Subject: Delivery robot for our indoor sites

Hello,

Our staff in hospitals, hotels and workshops push loaded trolleys for hours. We want an indoor delivery robot with an open, flat deck to take over those trips. We expect to sell about 1,500 a year at a middle price.

It carries 150 kg at up to 1.2 m/s. A 600 x 400 mm crate must lie fully on the deck, and the deck may be at most 270 mm above the floor. The robot has to pass 600 mm gaps and turn on the spot within a 1.1 m circle. Limits are 950 mm long, 1,500 mm high and 75 kg empty.

Our floors are wet-mopped. There are 5 degree ramps, on which it must start loaded and stand without power, 20 mm door sills and 35 mm gaps at lifts. It must notice people and furniture all round, also when loaded, and stop if it touches someone.

One charge should last 12 hours of unladen running. It recharges itself at our existing station. That needs two contact faces, 80 x 10 mm in outline, on the robot's centreline, 95 and 125 mm above the floor, for 15 A. The station's infrared beacons are 88 mm to each side, 122 mm up.

Staff give it orders on a touch screen while standing. They will also grab it, so allow for a 150 N pull on one handle, forwards or backwards. They must be able to push it aside with a flat battery. We want an emergency stop on each side and one at standing height.

We assemble in-house and have our own machine and sheet-metal shop. Regular suppliers cover forging, casting, welding, extrusion, printing, plastic and rubber moulding, springs, plating, painting, electronics and wiring.

Kind regards,
Head of Product, Logistics Equipment

# The design

**What the ramp asks**

1. **Loads.** I budget 65 kg for the robot, so 215 kg, or 2,109 N, moves. On 5 degrees gravity takes 184 N. With 2 % rolling resistance the tyres must push 226 N, and speeding up at 0.5 m/s² adds 108 N.

**Turning on the spot and keeping the tyres down**

2. **The drive axle is in the middle, with two casters ahead and two behind.** The farthest point is the screen's rounded lower corner, 124 mm aside and 440 mm ahead, so the robot sweeps a 914 mm circle. With the axle back at the rear casters, 306 mm behind, the circle would be 1.5 m.

3. **Rockers instead of springs.** Six wheels on a stiff frame would leave the tyres hanging at a sill. Springs that press each tyre down with 495 N for the loaded robot would lift an empty one, which weighs only 638 N. So on each side an arm rocks between the drive wheel and the front caster. Its pivot is 110 mm from the axle and 196 mm from the caster. With the load in the middle, the tyres get 306/416 x 196/306 = 0.47 of any weight, 990 N when full.
   - With both tyres on a 20 mm sill, the arm tilts 3.7 degrees and the body 1.8 the other way. That is 5.5 of the 5.7 degrees before the rubber buffer.
   - Each pivot carries 0.736 x 2,109 / 2 = 776 N. The tyre stands 67.5 mm outside the arm's middle, so its 495 N adds 495 x 67.5 / 25.5 = 1,310 N to the outer of the two bronze bushes. That makes (388 + 1,310) / (12 x 12.3) = 11.5 MPa, which bronze takes at this slow rocking. Set screws hold the 12 mm pin, so the arm turns on the bushes and the cast lugs do not wear.

4. **Direct-drive hub motors.** A 140 mm tyre turns at 164 rpm at 1.2 m/s. The ramp asks 226 / 2 x 0.07 = 7.9 N m a wheel, against 8.5 rated; speeding up there asks 11.7, against 25.5 peak. Geared motors of this power, some 150 mm long, would reach into the middle, where the motor driver and contactor go.
   - A 6004 and a 6002 bearing share the wheel's 495 N.
   - A steel clamp with two M8 screws 38 mm apart holds the axle. Peak torque puts 25.5 / 0.038 = 670 N on a screw.
   - A spring-applied 12 N m brake on each wheel gives 2 x 12 / 0.07 = 343 N in all, against the ramp's 184 N. It needs no power to hold, and a hand lever ahead of the tyre lifts it.

**Low deck against high sills**

5. **75 mm casters.** To climb 20 mm from rest, the front pair needs 2 x 279 x 1.9 = 1,060 N of push; at a grip of 0.6 the tyres give about 590 N. Casters of 150 mm need 2 x 279 x 0.93 = 520 N and would manage it, but stand at least 175 mm tall. With 13 mm of arm, 14 mm of travel and the 96 mm from the table's underside to the deck top, the deck would be at 298 mm. I keep the low deck at 241 mm. That leaves the sills open: from rest it needs wedge strips there, which the buyer would have to fit.

**Seeing past the load**

6. **Scanners under the deck.** A scanner on the mast would have the load in its way. I leave a gap from 170 to 220 mm above the floor and put one scanner at the front right and one at the rear left. Nine hexagon posts carry the deck through a narrow pedestal. One post alone under 1,472 N would see 1,472 / 262 = 5.6 MPa.

7. **The mast is at the front, on a 15 mm foot above the gap.** In the middle it would leave two decks of some 346 mm, too short for the crate. Carried down to the chassis, it would block part of the front scanner's view. The handle pull puts 150 x 0.672 = 101 N m into the foot. With the mast's weight and a net section of 92 x 15² / 6 = 3,450 mm³, that is about 31 MPa, against some 270 for 6061.

**Twelve hours in a slim body**

8. **Lithium-ion pack, 25.6 V and 30 Ah.** Its 768 Wh allow 64 W on average. It measures 104 x 63 x 410 mm and slides in through a hatch behind the left wheel. Iron phosphate needs roughly half as much volume again: about 600 mm in that section, wider than the body.

**Touching people**

9. **Thin bumpers with switch ribbons.** Fully loaded, the brakes need 215 x 1.2² / 2 / 343 = 0.45 m to stop, or 215 x 1.2² / 2 / (343 - 184) = 0.97 m down the ramp, and no bumper within the length limit gives way that far. So scanners and cameras must slow the robot first, and the bumper is only 7 mm deep. For that the scanners must be safety-rated; room for them may cost deck height. A 6 mm steel plate behind it takes blows into the chassis.

**Making 1,500 a year**

- Chassis, deck and swing arms: sand-cast A356, milled on their seats and on the deck's top. The volume pays for patterns but not for pressure dies this large. A welded frame would need the same milling and have its many bosses added singly.
- Covers, head and screen shell: moulded ABS, mostly 2.5 to 3 mm thick, with draft.
- Lamp lenses and light band: moulded PC. Dark bands: acrylic, laser-cut and bent hot.
- Mast and screen bracket: 6063 extrusions, so the mast's screw ports come with the section.
- Hub parts, axles, posts, bushes and handles: turned.
- Trays, belly plate, bumper plates and head frame: laser-cut, bent where needed.
- Tyres are moulded onto their rims; bumpers are moulded EPDM.
- Bought: motors, brakes, bearings, casters, battery, motor driver, safety controller, computer, sensors, display and switches.

**Cables**

- Motor cables leave through the bored axles.
- Looms pass the chassis table in grommets for 14 mm holes, or through its two windows.
- The mast loom runs in a channel in the foot, above the scanners' view. Two ties in the head carry its weight.

**Assembly**

1. Rear casters on the chassis; then each hub motor, built onto its arm, is pinned in.
2. Belly plate with power parts and battery tray.
3. Posts, fuses, electronics tray, scanners and cameras.
4. Side panels, end covers with lamps and bumpers, bumper plates, top cover.
5. Mast, completed on the bench with head and screen.
6. Deck, battery, hatch.

For service, the scanners lift out once deck and bezels are off. The top cover and side panels need the mast taken down.

**Check against the brief**

- 150 kg: met for casters (279 N each of 981, and about 380 N at the rear with the crate as far back as it fits) and posts; the bending of deck, chassis and swing arms is to be tested.
- 1.2 m/s: met; a motor's 150 W at 8.5 N m mean 17.6 rad/s, or 1.24 m/s at the tyre.
- Crate: met; 486 x 680 mm is clear behind the mast, less the cut rear corners.
- Deck height: 241 mm; whether it stays within 270 mm with safety-rated scanners must be checked.
- 600 mm gap: met, 500 mm wide. Turning circle: met, 914 mm of 1,100.
- Length and height: met, 834 and 1,350 mm against 950 and 1,500.
- Mass: met by the budget, 65 kg; to be weighed. Larger pack, scanners, cameras, ribbons and any ballast must fit in the 10 kg left; at 75 kg the ramp's torque has 3 % in hand.
- Ramp: met on the brakes' force, 343 N against 184; standing also needs a grip of about 0.2. The torque's 7 % in hand, or 3 % at 75 kg, rests on a guessed rolling resistance, which must be measured. Starting there needs a grip of about 0.4 with the load in the middle, and more with it further back.
- Sills: missed from standstill. With a run-up of about 0.4 m/s I expect it to cross; to be tested. Above 0.6 m/s the blow may be too hard for the casters. Can the buyer fit wedge strips at the sills?
- Lift gaps: met; a caster sinks 4.3 mm, and getting the front pair out takes 2 x 279 x 0.53 = 296 N of the tyres' 590 N.
- Noticing obstacles: met at scanner height. Low objects and table tops are seen only ahead; sides and rear need depth cameras too, whose places, windows and computer ports have to be worked out.
- Stopping on touch: missed at the long sides and at the screen, which stands 48 mm ahead of the bumper; neither has a switch. Both need ribbons like the bumpers'; how these pass the wheel arches and the battery hatch has to be worked out. There and at the bumpers the force is to be tested.
- 12 hours: missed without pauses. Electronics and lifted brakes take at least 53 W, which leaves at most 11 W for driving, and 1.2 m/s takes 638 x 0.02 x 1.2 = 15 W at the tyres alone. With pauses it is to be tested. The pack must hold (53 + 15) x 12 = 816 Wh plus the drive's losses and what the added cameras and safety-rated scanners draw; room for it has to be found.
- Charging station: met; two 80 x 10 mm strips sit on the centreline, 95 and 125 mm up, with a 20 A fuse for the 15 A, and the receivers 88 mm to each side, 122 mm up.
- Touch screen: met; its middle is 1,233 mm up.
- Handle pull: strength to be tested; with the hand at the outer end the stud sees up to 254 MPa. 6061 takes only about 270, so the handles are tempered 42CrMo4, good for some 750. They stand 900 mm up. With the empty robot's weight in the middle, 638 x 0.286 = 182 N m face the pull's 150 x 0.9 = 135 N m, so the weight must lie 0.286 - 135 / 638 = 0.074 m ahead before that tips it. With handles close under the head, at 1,105 mm, 0.026 m would do, and by the parts' volumes the mast brings the weight some 0.03 m ahead. Some 60 N forwards already nods the empty robot onto its buffers, and those 4 degrees bring its weight further ahead. Whether it stays down at 150 N with brakes on, or needs ballast at the tail, is to be tested once it is weighed.
- Pushing with a flat battery: met, with both levers up; at 2 % rolling resistance it takes 13 N empty and 42 N loaded.
- Emergency stops: met, with one on each side of the head, 1,230 mm up, and one on its top. In the side panels they would be only some 100 mm above the floor, out of reach for someone standing.
- Wet floors: wheel hubs are sealed; the rest is to be tested. That includes the tyres' grip for climbing, standing and braking, which alone asks 343 / 990 = 0.35.
- Cost: not costed; whether it suits a middle price has to be worked out for 1,500 a year.

**Quick to nod, numb at its sides and screen**

The model below doesn't have the safety-rated scanners, the cameras at the sides and rear, the ribbons at the sides and screen, the larger pack or any ballast. Scanners, cameras, ribbons, pack and the tipping test hold up its release, and so do the sills until the buyer has answered.

design.py (build123d, millimetres) builds the pieces and their assembly, and ends with product, the parts list, where each made piece names the folder of its shop programs. Its other words: bodies: what moves as one, the first standing still; joins: how the copies of a body hold; joints: a tree, each at 0 in the pose drawn; stops: copies that meet at the end of a range; rolls: how it runs on the floor; cables: drawn only; order: each copy with the way it comes from, and how far; show: about six seconds of the product at work; along: threaded on before the wire is fixed; carries: the load of its use; yearly: how many are made in a year; spec: the ratings, loads, sizes and flows of such a product; drives: what moves each axis; tools: tool points with their payload. Part 1 of 4:

FILE: design.py
"""Indoor delivery robot with a flat deck and a front mast: 150 kg payload, two hub motors, four casters.

On each side a swing arm rocks about a pin between the hub motor and the front caster, so the tyres take nearly half of any load.

The front is -y and the robot's left is +x. Covers and castings are built about the body's middle on the floor,
the mast and head about the mast's axis, and the hub motor's pieces along z from the swing arm's outer face.
"""
from collections import namedtuple
from functools import cache
from math import atan2, cos, degrees, hypot, radians, sin, sqrt, tan

from build123d import *


SIDES = (1, -1)
UP, DOWN = (0, 0, 1), (0, 0, -1)
DRAFT = 1  # degrees
GAP = 0.3  # seam between two covers

# Body outline and covers
BODY_X, BODY_Y, BODY_DIAGONAL, BODY_R = 243, 386, 563, 38  # a corner's facet lies on x + y = diagonal
SKIRT_Z, SHOULDER_Z, TOP_Z, SHOULDER_IN = 30, 150, 170, 22
SHOULDER_RISE = (TOP_Z - SHOULDER_Z) / SHOULDER_IN
SEAM_Y, WALL, LEAN = 269, 3, 1.2
BAND_Z, BAND_TOP, BAND_T = 79, 151, 2
BUMPER_T, BUMPER_TOP, BUMPER_END, BUMPER_STEP, BUMPER_BEVEL = 7, 54, 192, 24, 4
CARRIER_T, CARRIER_Z, CARRIER_H, CARRIER_END = 1.5, 33, 14, 220
STUDS_X, STUD_Y, STUD_Z = (-100, 0, 100), 258, CARRIER_Z + CARRIER_H / 2
EDGE_LEAD_X, EDGE_Z, EDGE_H, EDGE_T, EDGE_END = 25, STUD_Z, 6, 1.6, 326
BUMPER_SKIN, BUMPER_LIP, BUMPER_RIB = 2, 1.2, 3  # hollow, 50 Shore A: the rib trips the edge at some 50 N on an 80 mm probe
PLATE_T, PLATE_Y, PLATE_PLAY, PLATE_WINDOW = 6, 247, 0.5, (88, 96, 310)  # the steel plate behind each bumper
PLATE_SCREWS_Y, HORN_SCREW = (262, 318), (215, 260)
ARCH_Y, ARCH_KNEE, ARCH_CROWN, ARCH_Z, ARCH_R, ARCH_RETURN = 84, 104, 44, 146, 10, 14
HATCH_Y, HATCH_Z, HATCH_W, HATCH_H, HATCH_LEDGE, HATCH_COLLAR = 170.5, 105.5, 111, 71, 2.5, 10
PEDESTAL_X, PEDESTAL_Y, PEDESTAL_DIAGONAL, PEDESTAL_R, PEDESTAL_Z, PEDESTAL_DRAFT = 156, 287, 402, 30, 216, 1.5
PANEL_X, PANEL_SCREW_X, PANEL_SCREW_UP, LOOM_NOTCH_X, LOOM_NOTCH_Y = 84, 68, 8, 61, -196
INSERT_D, INSERT_L, INSERT_PAD = 4, 4, 9
ROOF_WINDOWS = ((164, -124, 5), (164, 46, 200), (136, 208, 272))  # width, from, to; the deck is the lid over board, computer and fuses
LAMP_Z, LAMP_COLUMNS, LAMP_ROWS, LAMP_PITCH, LAMP_SQUARE = 116.5, 5, 4, 11.5, 9.6
LAMP_W, LAMP_H, LAMP_DEEP, LAMP_SCREW_X, LAMP_SOCKET_X = 60, 49, 10, 17.25, 24
NOSE_W, NOSE_H, NOSE_T, NOSE_IN = 88, 20, 1.5, 10.5
STRIP_W, STRIP_H, STRIP_T, STRIP_Z, STRIP_SCREW_X = 80, 10, 8, (125, 95), 28
STRIP_SLEEVE_D, LUG_OFFSET, LUG_BARREL = 6, 9, 9  # brass sleeves keep the cover's plastic out of the contact's clamp
EYE_X, EYE_Z, EYE_D, EYE_DEEP, EYE_SLOT = 88, 122, 44, 9, (20, 7)
LIDAR, LIDAR_D, LIDAR_TOP, BEZEL, BEZEL_T = (174, 298), 50, 216, 78, 1.5
LIDAR_SCREWS, LIDAR_BASE, LIDAR_HOLE, BEZEL_BEAD = 30.5, 71, 73, 0.35  # a lidar lifts out through the hole under its bezel
RESET, RESET_D = (187, -284), 26

# Chassis casting and what it carries
TABLE_IN, TABLE_Z, TABLE_T, PAD_Z, BELLY_Z, STOCK = 14, 145, 7, 158, 36, 2.5
RIB_T, RIB_BOSS_R, ROOT_R = 5.5, 7, 3
CROSS_Y, MIDDLE_Y, LONG_X, END_RIB_X, END_RIB_Y, SIDE_X = 234.5, 100, 92, 62, 352, 208
WELL_X, WELL_Y, CAMERA_NOTCH = 184, 80, (96, 76)
TABLE_WINDOWS = ((120, 60, -160), (120, 88, -44))  # for the looms, and for a hand to plug the motors into the driver
PIVOT_RIB_T, PIVOT_RIB_Z, STUB_RIB_X = 7, 110, 178
STAY_X, STAY_Z = 30, 103  # two ribs tie each rear caster's pedestal to the cross rib
TAB_W, TAB_T, TAB_DRAFT, SIDE_TAB_Y = 20, 3, 0.1, (-CROSS_Y, -104, 104, CROSS_Y)  # a tab's draft adds 0.1 a side at its screw
TOP_TAB_Z, LOW_TAB_Z, TAB_ROOT = PAD_Z + TAB_T / 2 + TAB_DRAFT, BELLY_Z - TAB_T / 2 - TAB_DRAFT, 12.8
KEEPER_D, KEEPER_L, KEEPER_STUD = 5, 3.4, 7  # the end covers' forked upper tabs slide in under shoulder screws
BELLY_T, BELLY_WING_X, BELLY_SCREW_X = 4, 190, 178
SPACERS = [(s * x, y) for s in SIDES for x, y in ((76, -166), (138, 22), (76, 222))]
TRAY_X, TRAY_Y, TRAY_T = 88, (-122, 204), 2
TRAY_SCREWS = [(s * 81, y) for s in SIDES for y in (-114, 20, 196)]
BOARD_T, BOARD_Y, BOARD_SIZE, BOARD_LIFT, BOARD_HOLES = 1.6, -57, (146, 116), 6, (136, 106)
COMPUTER_Y, COMPUTER_SIZE = 118, (124, 130, 42)
BATTERY_W, BATTERY_H, BATTERY_X = 104, 63, (-186, 224)
BATTERY_Z, CRADLE_T, CRADLE_X, CRADLE_H, CRADLE_LIP, CRADLE_PLAY = HATCH_Z - BATTERY_H / 2, 1.5, (-212, 226), 20, 20, (1, 0.6)
CRADLE_FEET = [(s * 140, HATCH_Y + t * 32) for s in SIDES for t in SIDES]
CATCH_X, CATCH_DEEP, CATCH_LIP_Z, SOCKET_T, SOCKET_SCREW_Y = 204, 2.5, 14, 22, 22
BATTERY_NOSE, PLUG_Z, PLUG_SIZE, GUIDE_Y, GUIDE_D, GUIDE_L = (8, 3), 28, (40, 16), 26, 6, 18  # the nose tapers by 3 a side over 8
# Units in the power bay and, for fuses and charge relay, on the table: place, size of the case, screws in the flange
Unit = namedtuple("Unit", "at size screws")
DRIVER = Unit((0, -78), (130, 96, 31), [(s * 71, t * 36) for s in SIDES for t in SIDES])
CONVERTER = Unit((44, -186), (52, 58, 22), [(-32, 0), (32, 0)])
CONTACTOR = Unit((0, 12), (42, 42, 54), [(-27, 0), (27, 0)])
SAFETY = Unit((-56, 52), (44, 62, 40), [(0, -37), (0, 37)])
FUSE_BLOCK = Unit((-8, 228), (56, 36, 26), [(-33, 0), (33, 0)])
RELAY = Unit((52, 232), (30, 30, 28), [(0, -21), (0, 21)])
FLANGE_T, UNIT_FLANGE_T = 3, 4
TIE_REACH, MOTOR_TIE, LOOM_X, LOOM_TIE_Z = 20, (45, -16), 11, 1156
STUD_D, STUD_L = 3, 10  # self-clinching studs
CLINCH = {3: (4.2, 6.3, 1.5), 4: (5.4, 7.9, 2)}  # self-clinching nuts: hole, body, height

# Deck and mast foot
DECK_Y, DECK_DIAGONAL, DECK_R, DECK_Z, DECK_UNDER, DECK_T = 383, 557, 50, 241, 220, 5
NOTCH_X, NOTCH_Y = 86, -297
DECK_POSTS = [(0, 24)] + [(s * x, y) for s in SIDES for x, y in ((102, -198), (121, -80), (121, 124), (102, 244))]
DECK_HOLES = [(s * x, y) for s in SIDES for x, y in ((123, -291), (154, -291), (204, -123), (204, 81), (204, 284), (123, 366), (154, 366))]
DECK_RIBS_X, DECK_RIBS_Y, DECK_RIB_T = (-204, -123, 123, 204), (-198, -80, 24, 124, 244, 320), 4
MAST_POSTS = [(s * 48, y) for s in SIDES for y in (-266, -214)]
POST_AF, POST_STUD = 19, 12
FOOT_X, FOOT_Y, FOOT_T, CHANNEL_W, CHANNEL_Y, CHANNEL_DEEP, DROP_Y = 82, (-379, -202), 15, 36, (-352, -222), 10, -262
FILLER_SCREW = (73, -370)

# Suspension
AXLE_Z, ARM_X, ARM_T, PIVOT_Y = 70, 160, 25, -110
LIFT, DROOP = 5.7, 4  # degrees: 11 up and 8 down at the axle, and the caster goes the other way, which follows a 20 mm sill and a 14 mm dip
PIN_D, BUSH_D, BUSH_L, BUSH_FLANGE, LUG_T, LUG_PLAY, LUG_FLOOR, LUG_LEAD = 12, 16, 12, 1.5, 11, 0.2, 92, 1.5
EYE_R, EYE_W, WEB_T, WEB_POCKET, ARM_STOCK, SHOE_T, SHOE_TAIL = 16, 36, 22, 7, 2, 13, 24
ARM_MID = ARM_X - ARM_T / 2
LUG_IN = EYE_W / 2 + BUSH_FLANGE + LUG_PLAY
LUG_W, LUG_TIP, PIN_FLAT, PIN_FLAT_W = 34, AXLE_Z - 17, 5, 7
SADDLE_Y, SADDLE_TOP = 46, 22
CLAMP_T, CLAMP_L, CLAMP_GAP, CLAMP_SCREW_Y, BRAKE_SCREW = 12, 58, 0.3, 19, (33, 8)
BUFFER_D, BUFFER_T, BUFFER_STUD, BUFFER_SEAT, BUFFER_Y = 25, 15, 12, 143, (30, -190)

# Hub motor, along its axle from the arm's outer face
TYRE_R, TYRE_Z, RIM_R, RIM_BORE_R, RIM_Z = 70, (34, 76), 64, 56, (33, 77)
DISC_R, DISC_FACE_R, DISC_FACE, DISC_EDGE, HUB_SCREW_R, HUB_SCREWS, DISC_SCREW_SEAT = 67, 50, 88, 78, 60, 6, 80
AXLE_D, AXLE_BORE, AXLE_FLAT, AXLE_FLAT_Z, AXLE_START = 20, 8, 8, (-24, -1), -27
INNER_BEARING, OUTER_BEARING, STACK, STATOR_SEAT, STATOR_WEB = 26, 74, (42, 68), (58, 70), (60, 65)
SHIELD_NOSE, SHIELD_FLANGE, NOSE_D, NOSE_AF, SPIGOT, SEAL_Z = 10, 29, 38, 33, 4, 21
BRAKE_D, BRAKE_L, BRAKE_DISC, KEY_W, KEY_L, KEY_Z, WIRE_SLOT = 94, 24, (12, 18), 4, 10, 64, (7, 17, 48)
ENCODER_R, ENCODER_SCREW_X, SHIM_T = 24, 11, 0.3
TYRE_KEYS, TYRE_KEY_DEEP = ((46, 50), (60, 64)), 1  # grooves in the rim that lock the tyre on
ENCODER_WAY, DISC_BLEND = (-21, 10), 12
LEVER_R, LEVER_Z, LEVER_T, LEVER_W, LEVER_END, LEVER_DOWN, RELEASE = 77, 20, 2.5, 10, 75, 27, 20  # the brake's hand lever, in the arch ahead of the tyre

# Casters
CASTER_X, CASTER_Y, CASTER_TOP, CASTER_D, CASTER_TRAIL, CASTER_WIDE = ARM_MID, 306, 100, 75, 20, 56
CASTER_HOLES, CASTER_PLATE, CASTER_ROOM = (76, 54), (94, 72, 4), 66.5  # the wheels sweep a radius of 62.6

# Mast and head, about the mast's axis
MAST_Y, MAST_W, MAST_D, MAST_BACK, MAST_Z, HEAD_Z = -322, 170, 100, 24, DECK_UNDER + FOOT_T, 1142
MAST_WALL, MAST_BACK_WALL, PORT_D, PORT_R = 3, 4.5, 5, 5.6
PORTS = [(s * x, y, turn if s > 0 else 180 - turn) for s in SIDES for x, y, turn in ((27, -42, 90), (67, -27, 140), (58, 16, 215))]
LENS_Z, LENS_D = 824, 14
SERVICE_Z, SERVICE_SIZE, SERVICE_T, SERVICE_SCREWS, SERVICE_WINDOW = 799, (110, 94), 1.5, (94, 78), (80, 74)
CAMERA_POST, CAMERA_POST_X = 56, 11
HANDLE_Z, HANDLE_D, HANDLE_END, GRIP_D, GRIP_X, END_CAP_D, END_CAP_T = 900, 20, 233, 35, 96, 27, 3
BLOCK_X, BLOCK_H, BLOCK_FRONT, BLOCK_SCREW_X = 45, 30, -15.5, 30
HEAD_WALL, HALO_Z, CAP_Z, CAP_TOP, SCOOP_Z, SCOOP_R = 2.5, 1316, 1327, 1333, 1212, 61
STUB_Z, STUB_X, STUB_R, STUB_ROOT, STUB_FLARE, STUB_DRAFT = 1230, 124, 22.8, 76, 2.5, 0.4
HEAD_SCREWS, HEAD_JOINT = [(s * x, z) for s in SIDES for x, z in ((58, 1286), (64, 1155))], -14
GRILLE_Z, GRILLE_PITCH, GRILLE_COUNT, SPEAKER_X, SPEAKER_EAR = 1177, 5, (21, 6), 27, 19
TOP_STOP_X, TOP_WELL_D, TOP_WELL_Z, TOP_DISC_X, TOP_DISC_D, TOP_DISC_H = 46, 48, 1331, -38, 67, 5
FRAME_T, FRAME_X, FRAME_TOP, FRAME_TAB_Z = 2.5, 28, 1306, 1131
CAP_SCREWS, HEAD_BOARD_Z, HEAD_BOARD_SCREWS = [(4, -28), (4, 26)], 1324, [(x, s * y) for x, y in ((-16, 30), (22, 26)) for s in SIDES]
SCREEN_W, SCREEN_H, SCREEN_R, SCREEN_TILT, SCREEN_AT = 258, 170, 15, 18, (0, -415, 1233)
SCREEN_RIM, SCREEN_DEEP, SCREEN_BACK, GLASS_T, DISPLAY_BACK, DISPLAY_SCREWS = 8, 22, (120, 96), 2, 6.5, (200, 124)
NECK_W, NECK_Z, NECK_SCREWS_REAR, NECK_SCREWS_FRONT, NECK_LOOM_Z = 64, (1190, 1247), (19, (1199, 1237)), (9, (-28, 11)), 1218
PANEL_HOLE = 22.2  # IEC 60947-5-1 panel hole for 22 mm operators

# Depth cameras and their bracket
DEPTH_SIZE, DEPTH_SCREW_X, BRACKET_T, BRACKET_W, BRACKET_SCREW = (90, 22, 20), 22.5, 2, 70, (22, -320)
NOSE_SLOPE, DOWN_TILT = degrees(atan2(TOP_Z - SHOULDER_Z, SHOULDER_IN)), 15

# ---------------------------------------------------------------- places

HUB = {s: Plane((s * ARM_X, 0, AXLE_Z), (0, s, 0), (s, 0, 0)).location for s in SIDES}
ARM = {s: Plane((s * ARM_MID, 0, AXLE_Z), (0, 1, 0), (1, 0, 0)).location for s in SIDES}
FRONT, REAR, MAST = Rot(0, 0, 180), Location(), Pos(0, MAST_Y, 0)  # end pieces are drawn at the rear
CORNERS = [(s, t) for t in (-1, 1) for s in SIDES]
FACET = ((BODY_X + BODY_DIAGONAL - BODY_Y) / 2, (BODY_Y + BODY_DIAGONAL - BODY_X) / 2)
LAMP = {(s, t): Plane((s * FACET[0], t * FACET[1], LAMP_Z), (-t, s, 0), (s, t, 0)) for s, t in CORNERS}
NOSE = Plane((0, BODY_Y - NOSE_IN, SHOULDER_Z + NOSE_IN * SHOULDER_RISE), (-1, 0, 0), (0, sin(radians(NOSE_SLOPE)), cos(radians(NOSE_SLOPE))))
UP_CAMERA = NOSE.offset(-4.5 - DEPTH_SIZE[2])
DOWN_CAMERA = Plane((0, 356.5, 110), (-1, 0, 0), (0, cos(radians(DOWN_TILT)), -sin(radians(DOWN_TILT))))
SCREEN = Plane(SCREEN_AT, (1, 0, 0), (0, -cos(radians(SCREEN_TILT)), sin(radians(SCREEN_TILT))))
SCREEN_SEAT = Plane(SCREEN.offset(-SCREEN_DEEP).origin - Vector(0, MAST_Y, 0), SCREEN.x_dir, SCREEN.z_dir)
PANEL = Plane((0, -PEDESTAL_Y, TOP_Z), (1, 0, 0), (0, -cos(radians(PEDESTAL_DRAFT)), sin(radians(PEDESTAL_DRAFT))))
LIDARS = [(-LIDAR[0], -LIDAR[1]), LIDAR]
CASTERS = [(s * CASTER_X, t * CASTER_Y) for s, t in CORNERS]
POWER_BAY = [DRIVER, CONVERTER, CONVERTER._replace(at=(-CONVERTER.at[0], CONVERTER.at[1])), CONTACTOR, SAFETY]
ON_TABLE = [FUSE_BLOCK, RELAY]


def facing_y(y, way=1, x=0, z=0):
    """A sketch plane across y, z up."""
    return Plane((x, y, z), (-way, 0, 0), (0, way, 0))


def facing_x(x, way=1, y=0, z=0):
    """A sketch plane across x, z up."""
    return Plane((x, y, z), (0, way, 0), (way, 0, 0))


def grid(w, h):
    return [(s * w / 2, t * h / 2) for s, t in CORNERS]


def circle(r, count):
    return [(r * cos(radians(360 * k / count)), r * sin(radians(360 * k / count))) for k in range(count)]


# ---------------------------------------------------------------- holes

PITCH = {3: 0.5, 4: 0.7, 5: 0.8, 6: 1, 8: 1.25, 12: 1.75}
CLEAR = {3: 3.4, 4: 4.5, 5: 5.5, 6: 6.6, 8: 9}
POINT = tan(radians(20))  # 140 degree drills
Bore = namedtuple("Bore", "at way d depth kind through sink pocket", defaults=("drill", True, 0, None))


def clear(at, way, m, depth, sunk=False, pocket=None):
    return Bore(tuple(at), tuple(way), CLEAR[m], depth, sink=2.24 * m if sunk else 0, pocket=pocket)


def tapped(at, way, m, depth, through=False):
    return Bore(tuple(at), tuple(way), m, depth, "tap", through)


def core_size(m):
    return round(m - PITCH[m] + 0.001, 1)


def pilot_depth(bore):
    return bore.depth + 2 * PITCH[bore.d]


@cache
def bore_shape(bore):
    r, deep = bore.d / 2, bore.depth
    if bore.pocket:
        mouth = [(bore.pocket[0] / 2, -1), (bore.pocket[0] / 2, bore.pocket[1]), (r, bore.pocket[1])]
    elif bore.sink:
        mouth = [(bore.sink / 2, -0.5), (bore.sink / 2, 0), (r, bore.sink / 2 - r)]
    else:
        mouth = [(r, -0.5)]
    if bore.through:
        floor = [(r, deep + 0.5), (0, deep + 0.5)]
    elif bore.kind == "tap":
        core = core_size(bore.d) / 2
        floor = [(r, deep), (core, deep), (core, pilot_depth(bore)), (0, pilot_depth(bore) + core * POINT)]
    else:
        floor = [(r, deep), (0, deep + r * POINT)]
    return turned([(0, mouth[0][1]), *mouth, *floor])


def drill(bores):
    """Cuts the holes into the piece that is being built."""
    add([Plane(b.at, z_dir=b.way).location * bore_shape(b._replace(at=None, way=None)) for b in bores], mode=Mode.SUBTRACT)


def seat(bore, lift=0):
    """Where a screw stands in a hole, its head lifted by what it clamps."""
    return Plane(Vector(bore.at) - Vector(bore.way) * lift, z_dir=-Vector(bore.way)).location


def threads(bores):
    return [{"male": False, "d": b.d, "pitch": PITCH[b.d], "from": list(b.at), "to": list(Vector(b.at) + Vector(b.way) * b.depth)} for b in bores if b.kind == "tap"]


def on(plane, x, y, z=0):
    return tuple(plane.from_local_coords((x, y, z)))


POST_TAPS = [tapped((x, y, PAD_Z), DOWN, 8, PAD_Z - TABLE_Z, True) for x, y in DECK_POSTS + MAST_POSTS]
SPACER_TAPS = [tapped((x, y, PAD_Z), DOWN, 4, 8) for x, y in SPACERS]
TRAY_TAPS = [tapped((x, y, PAD_Z), DOWN, 4, 8) for x, y in TRAY_SCREWS]
LIDAR_TAPS = [tapped((x + u, y + v, PAD_Z), DOWN, 4, 8) for x, y in LIDARS for u, v in circle(LIDAR_SCREWS, 4)]
BRACKET_TAPS = [tapped((s * BRACKET_SCREW[0], BRACKET_SCREW[1], PAD_Z), DOWN, 4, 8) for s in SIDES]
SIDE_TAB_TAPS = [tapped((s * SIDE_X, y, PAD_Z), DOWN, 4, 8.5) for s in SIDES for y in SIDE_TAB_Y]
KEEPER_TAPS = [tapped((s * END_RIB_X, t * END_RIB_Y, PAD_Z), DOWN, 4, 8.5) for s, t in CORNERS]
LOW_TAB_TAPS = [tapped((s * x, t * y, BELLY_Z), UP, 4, 8.5) for x, y in ((SIDE_X, CROSS_Y), (END_RIB_X, END_RIB_Y)) for s, t in CORNERS]
BELLY_TAPS = [tapped((s * x, y, BELLY_Z), UP, 5, 11.5) for s in SIDES for x, y in ((LONG_X, -CROSS_Y), (LONG_X, -70), (LONG_X, MIDDLE_Y), (BELLY_SCREW_X, MIDDLE_Y), (BELLY_SCREW_X, CROSS_Y), (END_RIB_X, CROSS_Y))]
PLATE_POINTS = [(s * x, y) for s in SIDES for x, y in (*[(END_RIB_X, y) for y in PLATE_SCREWS_Y], HORN_SCREW)]
PLATE_TAPS = [tapped((t * x, t * y, BELLY_Z), UP, 6, 16) for t in (-1, 1) for x, y in PLATE_POINTS]
PLATE_FIXINGS = [clear((x, y, BELLY_Z - PLATE_T), UP, 6, PLATE_T, sunk=True) for x, y in PLATE_POINTS]
CASTER_TAPS = [tapped((x + u, y + v, CASTER_TOP), UP, 8, 14) for x, y in CASTERS for u, v in grid(*CASTER_HOLES)]
BUFFER_TAPS = [tapped((s * ARM_MID, y, BUFFER_SEAT), UP, 6, PAD_Z - BUFFER_SEAT, True) for s in SIDES for y in BUFFER_Y]
LUGS_X = [s * ARM_MID + t * (LUG_IN + LUG_T / 2) for s in SIDES for t in SIDES]
PIN_TAPS = [tapped((x, PIVOT_Y, LUG_TIP), UP, 5, AXLE_Z - PIN_FLAT - LUG_TIP, True) for x in LUGS_X]
LUG_OUT = LUG_IN + LUG_T + 2
PIVOT_BORES = [Bore((s * (ARM_MID + LUG_OUT), PIVOT_Y, AXLE_Z), (-s, 0, 0), PIN_D, 2 * LUG_OUT, "ream", sink=PIN_D + 2) for s in SIDES]
FUSE_TAPS = [tapped((u.at[0] + x, u.at[1] + y, PAD_Z), DOWN, 4, 8) for u in ON_TABLE for x, y in u.screws]
LAMP_WAY, END_WAY, BRAKE_WAY, EDGE_WAY, POWER_WAY, CHARGE_WAY = (214, 283), (84, 326), (170, -66), 294, (10, 268), (38, 272)
CABLE_WAYS = [(s * x, t * y) for s in SIDES for (x, y), t in ((LAMP_WAY, -s), (END_WAY, s), (BRAKE_WAY, 1), ((EDGE_LEAD_X, EDGE_WAY), s), (POWER_WAY, 1), (CHARGE_WAY, 1))]
CABLE_WAYS += [(-END_WAY[0], END_WAY[1]), (EDGE_LEAD_X, -EDGE_WAY)]
CABLE_BORES = [Bore((x, y, TABLE_Z + TABLE_T), DOWN, 14, TABLE_T) for x, y in CABLE_WAYS]
PAD_TAPS = POST_TAPS + SPACER_TAPS + TRAY_TAPS + LIDAR_TAPS + BRACKET_TAPS + SIDE_TAB_TAPS + KEEPER_TAPS + FUSE_TAPS
UNDER_TAPS = LOW_TAB_TAPS + BELLY_TAPS + PLATE_TAPS + PIN_TAPS + [b for b in CASTER_TAPS if b.at[1] > 0]
CHASSIS_BORES = PAD_TAPS + CABLE_BORES + UNDER_TAPS + BUFFER_TAPS + PIVOT_BORES

DECK_SEAT = 8.5
DECK_FIXINGS = [clear((x, y, DECK_Z), DOWN, 8, DECK_Z - DECK_UNDER, pocket=(14, DECK_SEAT)) for x, y in DECK_POSTS]
DECK_BORES = DECK_FIXINGS + [tapped((x, y, DECK_Z), DOWN, 6, 12) for x, y in DECK_HOLES]
FOOT_FIXINGS = [clear((x, y, MAST_Z), DOWN, 8, FOOT_T, sunk=True) for x, y in MAST_POSTS]
FOOT_PORTS = [clear((x, MAST_Y + y, DECK_UNDER), UP, 6, FOOT_T, sunk=True) for x, y, _ in PORTS]
FILLER_BOSS_Z = 226
FOOT_FILLER = [clear((s * FILLER_SCREW[0], FILLER_SCREW[1], MAST_Z), DOWN, 3, FOOT_T, pocket=(8, MAST_Z - FILLER_BOSS_Z)) for s in SIDES]
MAST_LOW_TAPS = [tapped((x, y, MAST_Z), UP, 6, 17) for x, y, _ in PORTS]
MAST_TOP_TAPS = [tapped((x, y, HEAD_Z), DOWN, 6, 15) for x, y, _ in PORTS if abs(x) > FRAME_X]
SERVICE_TAPS = [tapped((x, MAST_BACK - SERVICE_T, SERVICE_Z + z), (0, -1, 0), 3, MAST_BACK_WALL - SERVICE_T, True) for x, z in grid(*SERVICE_SCREWS)]
BLOCK_FIXINGS = [clear((s * BLOCK_SCREW_X, MAST_BACK, HANDLE_Z), (0, -1, 0), 5, MAST_BACK_WALL, sunk=True) for s in SIDES]
FRAME_FIXING = clear((0, MAST_BACK, FRAME_TAB_Z), (0, -1, 0), 4, MAST_BACK_WALL, sunk=True)
LENS_BORE = Bore((0, -MAST_D / 2, LENS_Z), (0, 1, 0), LENS_D + 0.2, MAST_WALL)
HANDLE_BORES = [Bore((s * MAST_W / 2, 0, HANDLE_Z), (-s, 0, 0), HANDLE_D + 0.2, 6) for s in SIDES]
BLOCK_TAPS = [tapped((s * BLOCK_X, 0, 0), (-s, 0, 0), 12, 23) for s in SIDES] + [tapped((s * BLOCK_SCREW_X, MAST_BACK - MAST_BACK_WALL, 0), (0, -1, 0), 5, 9) for s in SIDES]
NECK_REAR_TAPS = [tapped((s * NECK_SCREWS_REAR[0], -MAST_D / 2, z), (0, -1, 0), 4, 8.5) for s in SIDES for z in NECK_SCREWS_REAR[1]]
NECK_FRONT_TAPS = [tapped(on(SCREEN_SEAT, s * NECK_SCREWS_FRONT[0], v), -SCREEN.z_dir, 4, 9) for s in SIDES for v in NECK_SCREWS_FRONT[1]]
NECK_LOOM = Bore((0, -MAST_D / 2, NECK_LOOM_Z), (0, -1, 0), 14, 28)
SADDLE_UNDER = CLAMP_GAP - AXLE_FLAT
ARM_TAPS = [tapped((s * CLAMP_SCREW_Y, SADDLE_UNDER, 0), (0, 1, 0), 8, 20.5) for s in SIDES]
ARM_BORES = [clear((s * BRAKE_SCREW[0], BRAKE_SCREW[1], ARM_T / 2), DOWN, 5, ARM_T) for s in SIDES]
ARM_EYE = Bore((PIVOT_Y, 0, EYE_W / 2), DOWN, BUSH_D, EYE_W, "ream", sink=BUSH_D + 1)
ARM_EYE_BACK = ARM_EYE._replace(at=(PIVOT_Y, 0, -EYE_W / 2), way=UP)
SHOE_UNDER = CASTER_TOP - AXLE_Z
SHOE_TAPS = [tapped((v - CASTER_Y, SHOE_UNDER, u), (0, 1, 0), 8, SHOE_T, True) for u, v in grid(*CASTER_HOLES)]
RIM_TAPS = [tapped((x, y, z), way, 4, 10) for z, way in zip(RIM_Z, (UP, DOWN)) for x, y in circle(HUB_SCREW_R, HUB_SCREWS)]
SHIELD_BORES = [clear((x, y, SHIELD_FLANGE), UP, 4, RIM_Z[0] - SHIELD_FLANGE) for x, y in circle(HUB_SCREW_R, HUB_SCREWS)]
DISC_BORES = [clear((x, y, DISC_FACE - 3), DOWN, 4, DISC_FACE - 3 - RIM_Z[1], pocket=(8.5, DISC_FACE - 3 - DISC_SCREW_SEAT)) for x, y in circle(HUB_SCREW_R, HUB_SCREWS)]
BRAKE_TAPS = [tapped((s * BRAKE_SCREW[0], BRAKE_SCREW[1], 0), UP, 5, 7) for s in SIDES]
ENCODER_TAPS = [tapped((s * ENCODER_SCREW_X, ENCODER_R, STATOR_WEB[1]), DOWN, 3, STATOR_WEB[1] - STATOR_WEB[0], True) for s in SIDES]
UNIT_TAPS = [tapped((u.at[0] + x, u.at[1] + y, BELLY_Z), DOWN, 4, BELLY_T, True) for u in POWER_BAY for x, y in u.screws]
STRAP_TAP = tapped((0, 222, BELLY_Z), DOWN, 4, BELLY_T, True)
BELLY_FIXINGS = [clear((*b.at[:2], BELLY_Z - BELLY_T), UP, 5, BELLY_T, sunk=True) for b in BELLY_TAPS]
CRADLE_FIXINGS = [clear((x, y, BELLY_Z - BELLY_T), UP, 4, BELLY_T, sunk=True) for x, y in CRADLE_FEET]
MOTOR_TIES = [Bore((s * MOTOR_TIE[0], MOTOR_TIE[1], BELLY_Z), DOWN, STUD_D, BELLY_T) for s in SIDES]
CARRIER_HOLES = [Bore((x, BODY_Y + CARRIER_T, STUD_Z), (0, -1, 0), STUD_D, CARRIER_T) for x in STUDS_X] + [Bore((s * (BODY_X + CARRIER_T), STUD_Y, STUD_Z), (-s, 0, 0), STUD_D, CARRIER_T) for s in SIDES]
STRIP_TAPS = [tapped((s * STRIP_SCREW_X, 0, 0), UP, 4, 5.3) for s in SIDES]
SOCKET_X = BATTERY_X[0] - SOCKET_T / 2
SOCKET_TAPS = [tapped((0, s * SOCKET_SCREW_Y, 0), UP, 4, 8) for s in SIDES]
DISPLAY_TAPS = [tapped((x, y, -DISPLAY_BACK), UP, 3, 3.5, True) for x, y in grid(*DISPLAY_SCREWS)]
DEPTH_TAPS = [tapped((s * DEPTH_SCREW_X, 6, 0), UP, 3, 5) for s in SIDES]
COMPUTER_SCREWS = [(x, COMPUTER_Y + y) for x, y in grid(COMPUTER_SIZE[0] + 12, 100)]
BOARD_POSTS = [(x, BOARD_Y + y) for x, y in grid(*BOARD_HOLES)]
PANEL_PILOTS = [Bore(on(PANEL, s * PANEL_SCREW_X, PANEL_SCREW_UP, -WALL), tuple(-PANEL.z_dir), INSERT_D, INSERT_L) for s in SIDES]

# ---------------------------------------------------------------- shapes that several pieces use


def turned(profile):
    """A body of revolution about z from (radius, z) corners."""
    with BuildPart() as part:
        with BuildSketch(Plane.XZ):
            Polygon(*profile, align=None)
        revolve(axis=Axis.Z)
    return part.part


def ring(outer_d, inner_d, start, end):
    return turned([(inner_d / 2, start), (outer_d / 2, start), (outer_d / 2, end), (inner_d / 2, end)])


def pin(plane, d, length, draft=DRAFT):
    """A boss or core pin: d across at its tip on the plane, growing toward its root along the normal."""
    return plane.location * turned([(0, 0), (d / 2, 0), (d / 2 + length * tan(radians(draft)), length), (0, length)])


def prism(plane, face, length, draft_angle=0):
    """A sketch drawn out along a plane's normal; a positive draft narrows it."""
    with BuildPart() as part:
        extrude(face, length, dir=UP)
        if draft_angle:
            draft([f for f in part.faces() if abs(f.normal_at().Z) < 0.1], Plane.XY, draft_angle)
    return part.part.moved(plane.location)


def oblong(w, h, r=0, at=(0, 0)):
    with BuildSketch() as sketch:
        with Locations(at):
            if 2 * r >= min(w, h):
                SlotOverall(max(w, h), min(w, h), rotation=90 * (h > w))
            elif r:
                RectangleRounded(w, h, r)
            else:
                Rectangle(w, h)
    return sketch.sketch


def figure(corners, r=0, rounded=None):
    """A polygon; r rounds all its corners, or those listed."""
    with BuildSketch() as sketch:
        area = sum(a[0] * b[1] - a[1] * b[0] for a, b in zip(corners, [*corners[1:], corners[0]]))
        Polygon(*(corners if area > 0 else corners[::-1]), align=None)
        if r:
            fillet([v for v in sketch.vertices() if any(hypot(v.X - x, v.Y - y) < 1e-4 for x, y in rounded or corners)], r)
    return sketch.sketch


def blended(sketch, r):
    """The sketch with every kink of its outline rounded."""
    faces = []
    for face in sketch.faces():
        ends = {}
        for edge in face.edges():
            for t in (0, 1):
                ends.setdefault(tuple(round(c, 3) + 0 for c in edge @ t), []).append(edge % t)
        kinks = [p for p, ways in ends.items() if len(ways) == 2 and ways[0].cross(ways[1]).length > 1e-3]
        faces.append(face.fillet_2d(r, [v for v in face.vertices() if any((Vector(v) - Vector(p)).length < 0.01 for p in kinks)]))
    return faces


def octagon(x, y, diagonal, r, inset=0):
    x, y, diagonal = x - inset, y - inset, diagonal - inset * sqrt(2)
    quarter = [(x, diagonal - x), (diagonal - y, y)]
    half = quarter + [(-u, v) for u, v in reversed(quarter)]
    return figure(half + [(-u, -v) for u, v in half], r - inset)


def body_plan(inset):
    return octagon(BODY_X, BODY_Y, BODY_DIAGONAL, BODY_R, inset)


def end_plan(inset, start, lean=0):
    """The body's outline from y = start to the end, its sides leaning in from the seam."""
    slope, x, y, diagonal = tan(radians(lean)), BODY_X - inset / cos(radians(lean)), BODY_Y - inset, BODY_DIAGONAL - inset * sqrt(2)
    knee = (diagonal - x - slope * SEAM_Y) / (1 - slope)
    corners = [(diagonal - knee, knee), (diagonal - y, y), (y - diagonal, y), (knee - diagonal, knee)]
    side = x + slope * (SEAM_Y - start)
    return figure([(side, start), *corners, (-side, start)], BODY_R - inset, corners)


def end_body(levels, start, lean=0):
    """A solid through the end's outline at each (z, inset)."""
    with BuildPart() as part:
        loft([Pos(0, 0, z) * end_plan(inset, start, lean) for z, inset in levels], ruled=True)
    return part.part


def end_strip(outer, inner, start, z, height):
    """A strip that follows the end's outline between two insets."""
    with BuildPart() as part:
        add(prism(Plane.XY.offset(z), end_plan(outer, start), height))
        add(prism(Plane.XY.offset(z - 1), end_plan(inner, start - 1), height + 2), mode=Mode.SUBTRACT)
    return part.part


def shoulder(inset, inner=False):
    """Height of the shoulder's outer or inner face."""
    return SHOULDER_Z + inset * SHOULDER_RISE - inner * WALL * hypot(1, SHOULDER_RISE)


def tab(plane, length):
    """A cover's screw tab, drawn from its tip toward the wall."""
    return prism(plane, oblong(TAB_W, TAB_T), length, -0.5)


def bent_strip(path, t, width):
    """Sheet bent to one radius (inside = t) along a path of (y, z) corners on its middle, width across x."""
    points = [Vector(p) for p in path]
    normals = [Vector(UP).cross(b - a).normalized() for a, b in zip(points, points[1:])]
    corners = list(zip(points, [normals[0], *normals], [*normals, normals[-1]]))
    faces = {s: [p + (a + b) * (s * t / 2 / (1 + a.dot(b))) for p, a, b in corners] for s in SIDES}
    with BuildPart() as part:
        with BuildSketch(Plane.YZ) as section:
            add(figure([(p.X, p.Y) for p in faces[1] + faces[-1][::-1]]))
            for s in SIDES:
                for corner, (_, a, b) in zip(faces[s][1:-1], corners[1:-1]):
                    fillet(section.vertices().sort_by_distance(corner)[0], t if s * a.cross(b).Z > 0 else 2 * t)
        extrude(amount=width / 2, both=True)
    return part.part


def oval(inset=0):
    return oblong(MAST_W - 2 * inset, MAST_D - 2 * inset, MAST_D)


def level(z, way=1):
    return Plane((0, 0, z), (1, 0, 0), (0, 0, way))


def spot(x, y, z, way=1):
    return Plane((x, y, z), (1, 0, 0), (0, 0, way))


# ---------------------------------------------------------------- chassis and deck

REAR_CASTERS = CASTERS[2:]


@cache
def chassis_casting():
    """A table on deep ribs, with machining stock on its pads."""
    with BuildSketch() as ribs:
        with Locations((0, MIDDLE_Y), (0, CROSS_Y)):
            Rectangle(2 * SIDE_X, RIB_T)
        with Locations((0, -CROSS_Y)):
            Rectangle(2 * LONG_X, RIB_T)
        with Locations(*[(s * (SIDE_X + STUB_RIB_X) / 2, -CROSS_Y) for s in SIDES]):  # the swing arms pass inside these
            SlotCenterToCenter(SIDE_X - STUB_RIB_X, RIB_T)
        for s, t in CORNERS:
            a, b = Vector(s * SIDE_X, t * CROSS_Y), Vector(s * HORN_SCREW[0], t * HORN_SCREW[1])
            SlotCenterPoint((a + b) / 2, b, RIB_T)
        with Locations(*[(s * LONG_X, (MIDDLE_Y - CROSS_Y) / 2) for s in SIDES]):
            Rectangle(RIB_T, MIDDLE_Y + CROSS_Y)
        with Locations(*[(s * END_RIB_X, t * (CROSS_Y + END_RIB_Y) / 2) for s, t in CORNERS]):
            Rectangle(RIB_T, END_RIB_Y - CROSS_Y)
        with Locations(*[b.at[:2] for b in LOW_TAB_TAPS + BELLY_TAPS + PLATE_TAPS], *[(s * SIDE_X, MIDDLE_Y) for s in SIDES]):
            Circle(RIB_BOSS_R)
    with BuildSketch() as pedestal:
        Rectangle(CASTER_HOLES[0] + RIB_T, CASTER_HOLES[1] + RIB_T)
        Rectangle(CASTER_HOLES[0] - RIB_T, CASTER_HOLES[1] - RIB_T, mode=Mode.SUBTRACT)
        with Locations(*grid(*CASTER_HOLES)):
            Circle(8.5)
    top = TABLE_Z + TABLE_T
    with BuildSketch() as table:
        add(body_plan(TABLE_IN))
        with Locations(*[(s * BODY_X, 0) for s in SIDES]):
            RectangleRounded(2 * (BODY_X - WELL_X), 2 * WELL_Y, 10, mode=Mode.SUBTRACT)
        with Locations((0, TABLE_IN - BODY_Y)):
            RectangleRounded(*CAMERA_NOTCH, 6, mode=Mode.SUBTRACT)
        add([oblong(w, h, 12, (0, y)) for w, h, y in TABLE_WINDOWS], mode=Mode.SUBTRACT)
    with BuildPart() as part:
        add(prism(level(TABLE_Z), table.sketch, TABLE_T, -2))
        add([prism(level(BELLY_Z - STOCK), face, TABLE_Z - BELLY_Z + STOCK, -DRAFT) for face in blended(ribs.sketch, 6)])
        frame = blended(pedestal.sketch, 5)[0]
        add([prism(spot(x, y, CASTER_TOP - STOCK), frame, TABLE_Z - CASTER_TOP + STOCK, -1.5) for x, y in REAR_CASTERS])
        stay = CASTER_Y - CASTER_HOLES[1] / 2 - CROSS_Y
        add([prism(spot(x + s * STAY_X, CROSS_Y + stay / 2, STAY_Z), oblong(RIB_T, stay), TABLE_Z - STAY_Z, -DRAFT) for x, _ in REAR_CASTERS for s in SIDES])
        add([prism(spot(x, PIVOT_Y, LUG_TIP), oblong(LUG_T + 3, LUG_W, 5), TABLE_Z - LUG_TIP, -DRAFT) for x in LUGS_X])
        add(prism(spot(0, PIVOT_Y, PIVOT_RIB_Z), oblong(2 * LUGS_X[0], PIVOT_RIB_T), TABLE_Z - PIVOT_RIB_Z, -DRAFT))
        roots = [e for f in part.faces().filter_by_position(Axis.Z, TABLE_Z - 0.1, TABLE_Z + 0.1) for e in f.edges()]
        rims = [e for f in part.faces().filter_by_position(Axis.Z, TABLE_Z + 1, top - 1) for e in f.edges()]
        fillet([e for e in roots if e not in rims], ROOT_R)
        add([pin(spot(*b.at[:2], BUFFER_SEAT - STOCK), BUFFER_D + 2, TABLE_Z - BUFFER_SEAT + STOCK, 5) for b in BUFFER_TAPS])
        add([pin(spot(*b.at[:2], PAD_Z + STOCK, -1), 22 if b.d == 8 else 12, PAD_Z + STOCK - top, 3) for b in PAD_TAPS + BUFFER_TAPS])
        notch = figure([(-28, 0), (28, 0), (24, 58), (-24, 58)], 12, [(24, 58), (-24, 58)])
        add([prism(facing_x(s * LONG_X - 10, z=BELLY_Z - 4), notch, 20) for s in SIDES], mode=Mode.SUBTRACT)
        add([prism(facing_y(y - 10, z=BELLY_Z - 26), notch, 20) for y in (MIDDLE_Y, CROSS_Y)], mode=Mode.SUBTRACT)
    return part.part


def make_chassis():
    with BuildPart() as part:
        add(chassis_casting())
        split(bisect_by=level(PAD_Z), keep=Keep.BOTTOM)
        split(bisect_by=level(BELLY_Z), keep=Keep.TOP)
        add([prism(spot(x, y, CASTER_TOP, -1), oblong(*CASTER_PLATE[:2]), 5) for x, y in REAR_CASTERS], mode=Mode.SUBTRACT)
        add([prism(spot(*b.at, -1), oblong(BUFFER_D + 6, BUFFER_D + 6), 5) for b in BUFFER_TAPS], mode=Mode.SUBTRACT)
        cheek = [(LUG_IN, LUG_FLOOR), (LUG_IN, LUG_TIP + LUG_LEAD), (LUG_IN + LUG_LEAD + 1, LUG_TIP - 1)]
        fork = figure(cheek + [(-x, z) for x, z in reversed(cheek)])
        add([prism(facing_y(PIVOT_Y + LUG_W, -1, s * ARM_MID), fork, 2 * LUG_W) for s in SIDES], mode=Mode.SUBTRACT)
        drill(CHASSIS_BORES)
    return part.part


def deck_plan(inset=0):
    return octagon(BODY_X, DECK_Y, DECK_DIAGONAL, DECK_R, inset)


def cell(face, deep):
    """A pocket between the deck's ribs, its corners and floor rounded."""
    with BuildPart() as part:
        add(prism(level(DECK_UNDER), Face(face.outer_wire().offset_2d(-5).offset_2d(5)), deep, 2))
        fillet(part.faces().sort_by(Axis.Z)[-1].edges(), ROOT_R)
    return part.part

@cache
def deck_casting():
    """The deck with its skirt, ribs and bosses, and machining stock on its top and under its posts."""
    skin, deep = DECK_Z - DECK_T, DECK_Z - DECK_T - DECK_UNDER
    with BuildSketch() as plan:
        add(deck_plan())
        add(oblong(2 * NOTCH_X, 200, 4, (0, NOTCH_Y - 100)), mode=Mode.SUBTRACT)
    with BuildSketch() as cells:
        add(deck_plan(DECK_T))
        add(oblong(2 * (NOTCH_X + DECK_T), 200, 0, (0, NOTCH_Y - 100)), mode=Mode.SUBTRACT)
        add(oblong(2 * (NOTCH_X - 0.5), 200, 0, (0, NOTCH_Y - 99)))
        with Locations(*[(x, 0) for x in DECK_RIBS_X]):
            Rectangle(DECK_RIB_T, 2 * DECK_Y, mode=Mode.SUBTRACT)
        with Locations(*[(0, y) for y in DECK_RIBS_Y]):
            Rectangle(2 * BODY_X, DECK_RIB_T, mode=Mode.SUBTRACT)
    with BuildPart() as part:
        add(prism(level(DECK_UNDER), plan.sketch, DECK_Z + STOCK - DECK_UNDER, -DRAFT))
        add([cell(face, deep) for face in cells.faces()], mode=Mode.SUBTRACT)
        add([pin(spot(x, y, DECK_UNDER - STOCK), 24, deep + STOCK, 3) for x, y in DECK_POSTS])
        add([pin(spot(x, y, DECK_UNDER + 3), 13, deep - 3, 3) for x, y in DECK_HOLES])
    return part.part


def make_deck():
    with BuildPart() as part:
        add(deck_casting())
        split(bisect_by=level(DECK_Z), keep=Keep.BOTTOM)
        add([prism(spot(x, y, DECK_UNDER, -1), oblong(30, 30), 5) for x, y in DECK_POSTS], mode=Mode.SUBTRACT)
        drill(DECK_BORES)
    return part.part


POST_L = DECK_UNDER - PAD_Z
POST_TAP = tapped((0, 0, POST_L), DOWN, 8, 17)


def stud(m, z, length, way):
    """A threaded end with its relief, from the shoulder at z to the chamfered tip."""
    root = m / 2 - 0.7 * PITCH[m]
    return [(root, z), (root, z + way * 2 * PITCH[m]), (m / 2, z + way * 2 * PITCH[m]), (m / 2, z + way * (length - PITCH[m])), (m / 2 - PITCH[m], z + way * length)]


@cache
def make_post():
    with BuildPart() as part:
        with BuildSketch():
            RegularPolygon(POST_AF / 2, 6, major_radius=False)
        extrude(amount=POST_L)
        add(turned([(0, 0), *stud(8, 0, POST_STUD, -1), (0, -POST_STUD)]))
        drill([POST_TAP])
    return part.part


def make_belly_plate():
    x, y = LONG_X + 10, CROSS_Y + 4.5
    half = [(x, -y - 4), (x, MIDDLE_Y - 10), (BELLY_WING_X, MIDDLE_Y - 10), (BELLY_WING_X, y + 4)]
    with BuildPart() as part:
        add(prism(level(BELLY_Z - BELLY_T), figure(half + [(-u, v) for u, v in reversed(half)], 6), BELLY_T))
        with BuildSketch(level(BELLY_Z)):
            with Locations(*REAR_CASTERS):
                Circle(CASTER_ROOM + 2)
        extrude(amount=-BELLY_T, mode=Mode.SUBTRACT)
        drill([*BELLY_FIXINGS, *CRADLE_FIXINGS, *UNIT_TAPS, STRAP_TAP, *MOTOR_TIES])
    return part.part


@cache
def make_bumper_plate():
    """Lies behind the cover's lower edge, arches round the casters, and takes a blow on the bumper into the chassis."""
    horn = HORN_SCREW[0] + 11
    with BuildSketch() as plan:
        add(end_plan(WALL + PLATE_PLAY, PLATE_Y, LEAN))
        with Locations(*REAR_CASTERS):
            Circle(CASTER_ROOM, mode=Mode.SUBTRACT)
        with Locations(*[(x, PLATE_Y) for x, _ in REAR_CASTERS]):
            Rectangle(112, 60, mode=Mode.SUBTRACT)
        with Locations(*[(s * BODY_X, PLATE_Y) for s in SIDES]):  # for a spanner on the bumper's side nuts
            RectangleRounded(2 * (BODY_X - horn), 50, 6, mode=Mode.SUBTRACT)
        with Locations(*[(s * END_RIB_X, BODY_Y) for s in SIDES]):  # for the cover's tabs
            RectangleRounded(TAB_W + 3, 2 * (BODY_Y - END_RIB_Y + 10), 2, mode=Mode.SUBTRACT)
        with Locations((0, PLATE_WINDOW[2])):
            RectangleRounded(*PLATE_WINDOW[:2], 12, mode=Mode.SUBTRACT)
    with BuildPart() as part:
        add(prism(level(BELLY_Z - PLATE_T), plan.sketch, PLATE_T))
        drill(PLATE_FIXINGS)
    return part.part


CRADLE_HALF, CRADLE_TOP = BATTERY_W / 2 + CRADLE_PLAY[0] + CRADLE_T / 2, BATTERY_H + CRADLE_PLAY[1] + CRADLE_T / 2
CRADLE_PATH = [(HATCH_Y + y, BATTERY_Z + z) for y, z in ((CRADLE_LIP - CRADLE_HALF, CRADLE_TOP), (-CRADLE_HALF, CRADLE_TOP), (-CRADLE_HALF, -CRADLE_T / 2), (CRADLE_HALF, -CRADLE_T / 2), (CRADLE_HALF, CRADLE_H))]


def make_battery_tray():
    """A channel whose lip keeps the pack from jumping out of its latch."""
    with BuildPart() as part:
        with Locations((sum(CRADLE_X) / 2, 0, 0)):
            add(bent_strip(CRADLE_PATH, CRADLE_T, CRADLE_X[1] - CRADLE_X[0]))
        with BuildSketch(level(BATTERY_Z)):
            with Locations(*CRADLE_FEET):
                Circle(3.55)
            with Locations(*[(SOCKET_X, HATCH_Y + s * SOCKET_SCREW_Y) for s in SIDES]):
                Circle(CLEAR[4] / 2)
            with Locations((SOCKET_X, HATCH_Y)):
                SlotOverall(26, 14, rotation=90)
            with Locations((CATCH_X - 2, HATCH_Y)):
                RectangleRounded(8, 24, 1)
        extrude(amount=-CRADLE_T, mode=Mode.SUBTRACT)
    return part.part


def make_electronics_tray():
    with BuildPart() as part:
        with BuildSketch(level(PAD_Z)):
            with Locations((0, sum(TRAY_Y) / 2)):
                RectangleRounded(2 * TRAY_X, TRAY_Y[1] - TRAY_Y[0], 5)
            with Locations(DECK_POSTS[0]):
                Circle(14, mode=Mode.SUBTRACT)
            with Locations(*TRAY_SCREWS):
                Circle(CLEAR[4] / 2, mode=Mode.SUBTRACT)
            with Locations(*BOARD_POSTS, *COMPUTER_SCREWS):
                Circle(CLINCH[3][0] / 2, mode=Mode.SUBTRACT)
        extrude(amount=TRAY_T)
    return part.part


def crossing(first, second):
    """Where two planes that run along x meet, as (y, z)."""
    a, b = first.z_dir, second.z_dir
    p, q, det = a.dot(first.origin), b.dot(second.origin), a.Y * b.Z - a.Z * b.Y
    return (p * b.Z - q * a.Z) / det, (a.Y * q - b.Y * p) / det


BRACKET_PATH = [(-BRACKET_SCREW[1] - 10, PAD_Z + BRACKET_T / 2), crossing(level(PAD_Z + BRACKET_T / 2), UP_CAMERA.offset(-BRACKET_T / 2)),
                crossing(UP_CAMERA.offset(-BRACKET_T / 2), DOWN_CAMERA.offset(-BRACKET_T / 2)), on(DOWN_CAMERA, 0, -12, -BRACKET_T / 2)[1:]]
BRACKET_BORES = [clear(on(plane, *b.at[:2]), -plane.z_dir, 3, BRACKET_T) for plane in (UP_CAMERA, DOWN_CAMERA) for b in DEPTH_TAPS]


def make_camera_bracket():
    with BuildPart() as part:
        add(bent_strip(BRACKET_PATH, BRACKET_T, BRACKET_W))
        drill(BRACKET_BORES + [clear((b.at[0], -b.at[1], PAD_Z), UP, 4, BRACKET_T) for b in BRACKET_TAPS])
    return part.part


# ---------------------------------------------------------------- suspension

def landing(y, angle):
    """How high the arm's back stands above its pivot, to meet the buffer at y when it has turned by the angle."""
    return (BUFFER_SEAT - BUFFER_T - AXLE_Z - (abs(y - PIVOT_Y) + BUFFER_D / 2) * tan(radians(angle))) * cos(radians(angle))


HORN_TOP, BACK_TOP = landing(BUFFER_Y[0], LIFT), landing(BUFFER_Y[1], DROOP)
SHOE_Y = (-CASTER_Y - CASTER_PLATE[1] / 2 - 1, -CASTER_Y + CASTER_PLATE[1] / 2 + 1)
SHOE_CLEAR = SHOE_Y[1] + 1  # where the milled seat of the caster ends


def both_ways(face, width):
    """A cast shape, drafted both ways from its parting in the XY plane."""
    half = prism(Plane.XY, face, width / 2, DRAFT)
    return [half, half.mirror(Plane.XY)]


def arm_outline():
    """The arm's web, as (y, height above the pivot)."""
    under = [(SHOE_Y[0] + 8, SHOE_UNDER + 2), (SHOE_CLEAR + 4, SHOE_UNDER + 2), (SHOE_CLEAR + 14, 10), (PIVOT_Y - 16, 1 - EYE_R), (PIVOT_Y + 16, 1 - EYE_R), (8 - SADDLE_Y, SADDLE_UNDER + 1), (SADDLE_Y - 1, SADDLE_UNDER + 1)]
    over = [(SADDLE_Y - 1, HORN_TOP), (BUFFER_Y[0] - 20, HORN_TOP), (PIVOT_Y - 8, SADDLE_TOP - 1), (BUFFER_Y[1] + 20, BACK_TOP), (SHOE_Y[1] - 16, BACK_TOP), (SHOE_Y[0] + 8, SHOE_UNDER + SHOE_T - 2)]
    return figure(under + over, 4, under[1:] + over[:-1])


@cache
def arm_casting():
    """A web with the axle's saddle, the pivot's eye and the caster's shoe, and machining stock on these."""
    pocket = figure([(SHOE_CLEAR + 24, 17), (PIVOT_Y - 26, -5), (PIVOT_Y - 26, 21), (BUFFER_Y[1] + 18, BACK_TOP - 9), (SHOE_CLEAR + 24, BACK_TOP - 9)], 5)
    with BuildPart() as hollow:
        add(prism(level(WEB_T / 2 - WEB_POCKET), pocket, WEB_POCKET + 1, -3))
        fillet(hollow.faces().sort_by(Axis.Z)[0].edges(), ROOT_R)
    half, tail = (CASTER_PLATE[0] + 1) / 2, SHOE_Y[1] + SHOE_TAIL
    side = [(SHOE_Y[0] - 1, half), (SHOE_Y[1] + 1, half), (tail + 1, WEB_T / 2 - 1)]
    plan = side + [(y, -z) for y, z in reversed(side)]
    with BuildPart() as shoe:  # its tail tapers into the web, past the neck over the caster's plate
        add(both_ways(oblong(tail - SHOE_Y[0], SHOE_T + ARM_STOCK, 3, ((SHOE_Y[0] + tail) / 2, SHOE_UNDER + (SHOE_T - ARM_STOCK) / 2)), CASTER_PLATE[0] + 2))
        add(prism(facing_y(60, -1), figure(plan, 10, plan[:2] + plan[-2:]), 60), mode=Mode.INTERSECT)
    with BuildPart() as part:
        add(both_ways(arm_outline(), WEB_T))
        add([hollow.part, hollow.part.mirror(Plane.XY)], mode=Mode.SUBTRACT)
        add(both_ways(figure([(s * SADDLE_Y, z) for s, z in ((-1, SADDLE_UNDER - ARM_STOCK), (1, SADDLE_UNDER - ARM_STOCK), (1, SADDLE_TOP), (-1, SADDLE_TOP))], 4), ARM_T + 2 * ARM_STOCK))
        add([pin(spot(PIVOT_Y, 0, s * (EYE_W / 2 + ARM_STOCK), -s), 2 * EYE_R, EYE_W / 2 + ARM_STOCK) for s in SIDES])
        add(shoe.part)
    return part.part


def saddle_slot():
    return oblong(AXLE_D, 3 * AXLE_D, AXLE_D, (0, -AXLE_D))


@cache
def make_swing_arm():
    with BuildPart() as part:
        add(arm_casting())
        for s in SIDES:
            add(prism(level(s * ARM_T / 2, s), oblong(2 * SADDLE_Y + 4, 80), 5), mode=Mode.SUBTRACT)
            add(prism(spot(PIVOT_Y, 0, s * EYE_W / 2, s), oblong(40, 40), 5), mode=Mode.SUBTRACT)
        add(prism(level(-ARM_T), saddle_slot(), 2 * ARM_T), mode=Mode.SUBTRACT)
        add(prism(facing_y(SADDLE_UNDER, -1), oblong(2 * SADDLE_Y + 4, 40), 8), mode=Mode.SUBTRACT)
        add(prism(facing_y(SHOE_UNDER, -1, SHOE_CLEAR - 40), oblong(80, 110), 8), mode=Mode.SUBTRACT)
        drill([ARM_EYE, ARM_EYE_BACK, *ARM_BORES, *ARM_TAPS, *SHOE_TAPS])
    return part.part


@cache
def make_axle_clamp():
    with BuildPart() as part:
        with BuildSketch():
            RectangleRounded(CLAMP_L, AXLE_FLAT_Z[1] - AXLE_FLAT_Z[0] - 0.6, 3)
        extrude(amount=CLAMP_T)
        drill(CLAMP_BORES)
    return part.part


CLAMP_BORES = [clear((s * CLAMP_SCREW_Y, 0, CLAMP_T), DOWN, 8, CLAMP_T) for s in SIDES]
PRESS, RUN = 0.04, 0.04  # on the diameter
PIN_PLAY = 0.06  # of which the bushes take 0.02 as they are pressed in
BUSH_LEAD = 0.6
BUSH_OUTSIDE = [(BUSH_D / 2 - 0.3, -BUSH_L), ((BUSH_D + PRESS) / 2, 1 - BUSH_L), ((BUSH_D + PRESS) / 2, 0), (11, 0), (11, BUSH_FLANGE)]


@cache
def make_bush():
    r = PIN_D / 2
    return turned([(r, BUSH_LEAD - BUSH_L), (r + BUSH_LEAD, -BUSH_L), *BUSH_OUTSIDE, (r + BUSH_LEAD, BUSH_FLANGE), (r, BUSH_FLANGE - BUSH_LEAD)])


PIN_END, PIN_FLATS = LUG_OUT + 3, [s * (LUG_IN + LUG_T / 2) for s in SIDES]


@cache
def make_pivot_pin():
    """A set screw in each lug bears on a flat, so that the arm turns on its bushes only."""
    with BuildPart() as part:
        Cylinder((PIN_D - PIN_PLAY) / 2, 2 * PIN_END)
        chamfer(part.edges().filter_by(GeomType.CIRCLE), 0.8)
        add([prism(facing_y(-PIN_FLAT, -1, z=z), oblong(PIN_D, PIN_FLAT_W), 2) for z in PIN_FLATS], mode=Mode.SUBTRACT)
    return part.part


# ---------------------------------------------------------------- hub motor

BEARINGS = {"6004": (20, 27, 27.6, 42, 12), "6002": (15, 20.4, 21, 32, 9)}  # bore, rings' facing diameters, outside, width
COLLAR_R, COLLAR_Z = 13, INNER_BEARING + BEARINGS["6004"][4]
AXLE_END = OUTER_BEARING + BEARINGS["6002"][4]
G6, N7 = 0.006, 0.008  # radii under the nominal: the standing inner rings slide on the axle, the turning outer rings are pressed in
AXLE_NEAR = [(AXLE_D / 2 - 1, AXLE_START), (AXLE_D / 2 - 0.02, AXLE_START + 1), (AXLE_D / 2 - 0.02, INNER_BEARING - 0.5), (AXLE_D / 2 - G6, INNER_BEARING), (AXLE_D / 2 - G6, COLLAR_Z), (COLLAR_R, COLLAR_Z)]
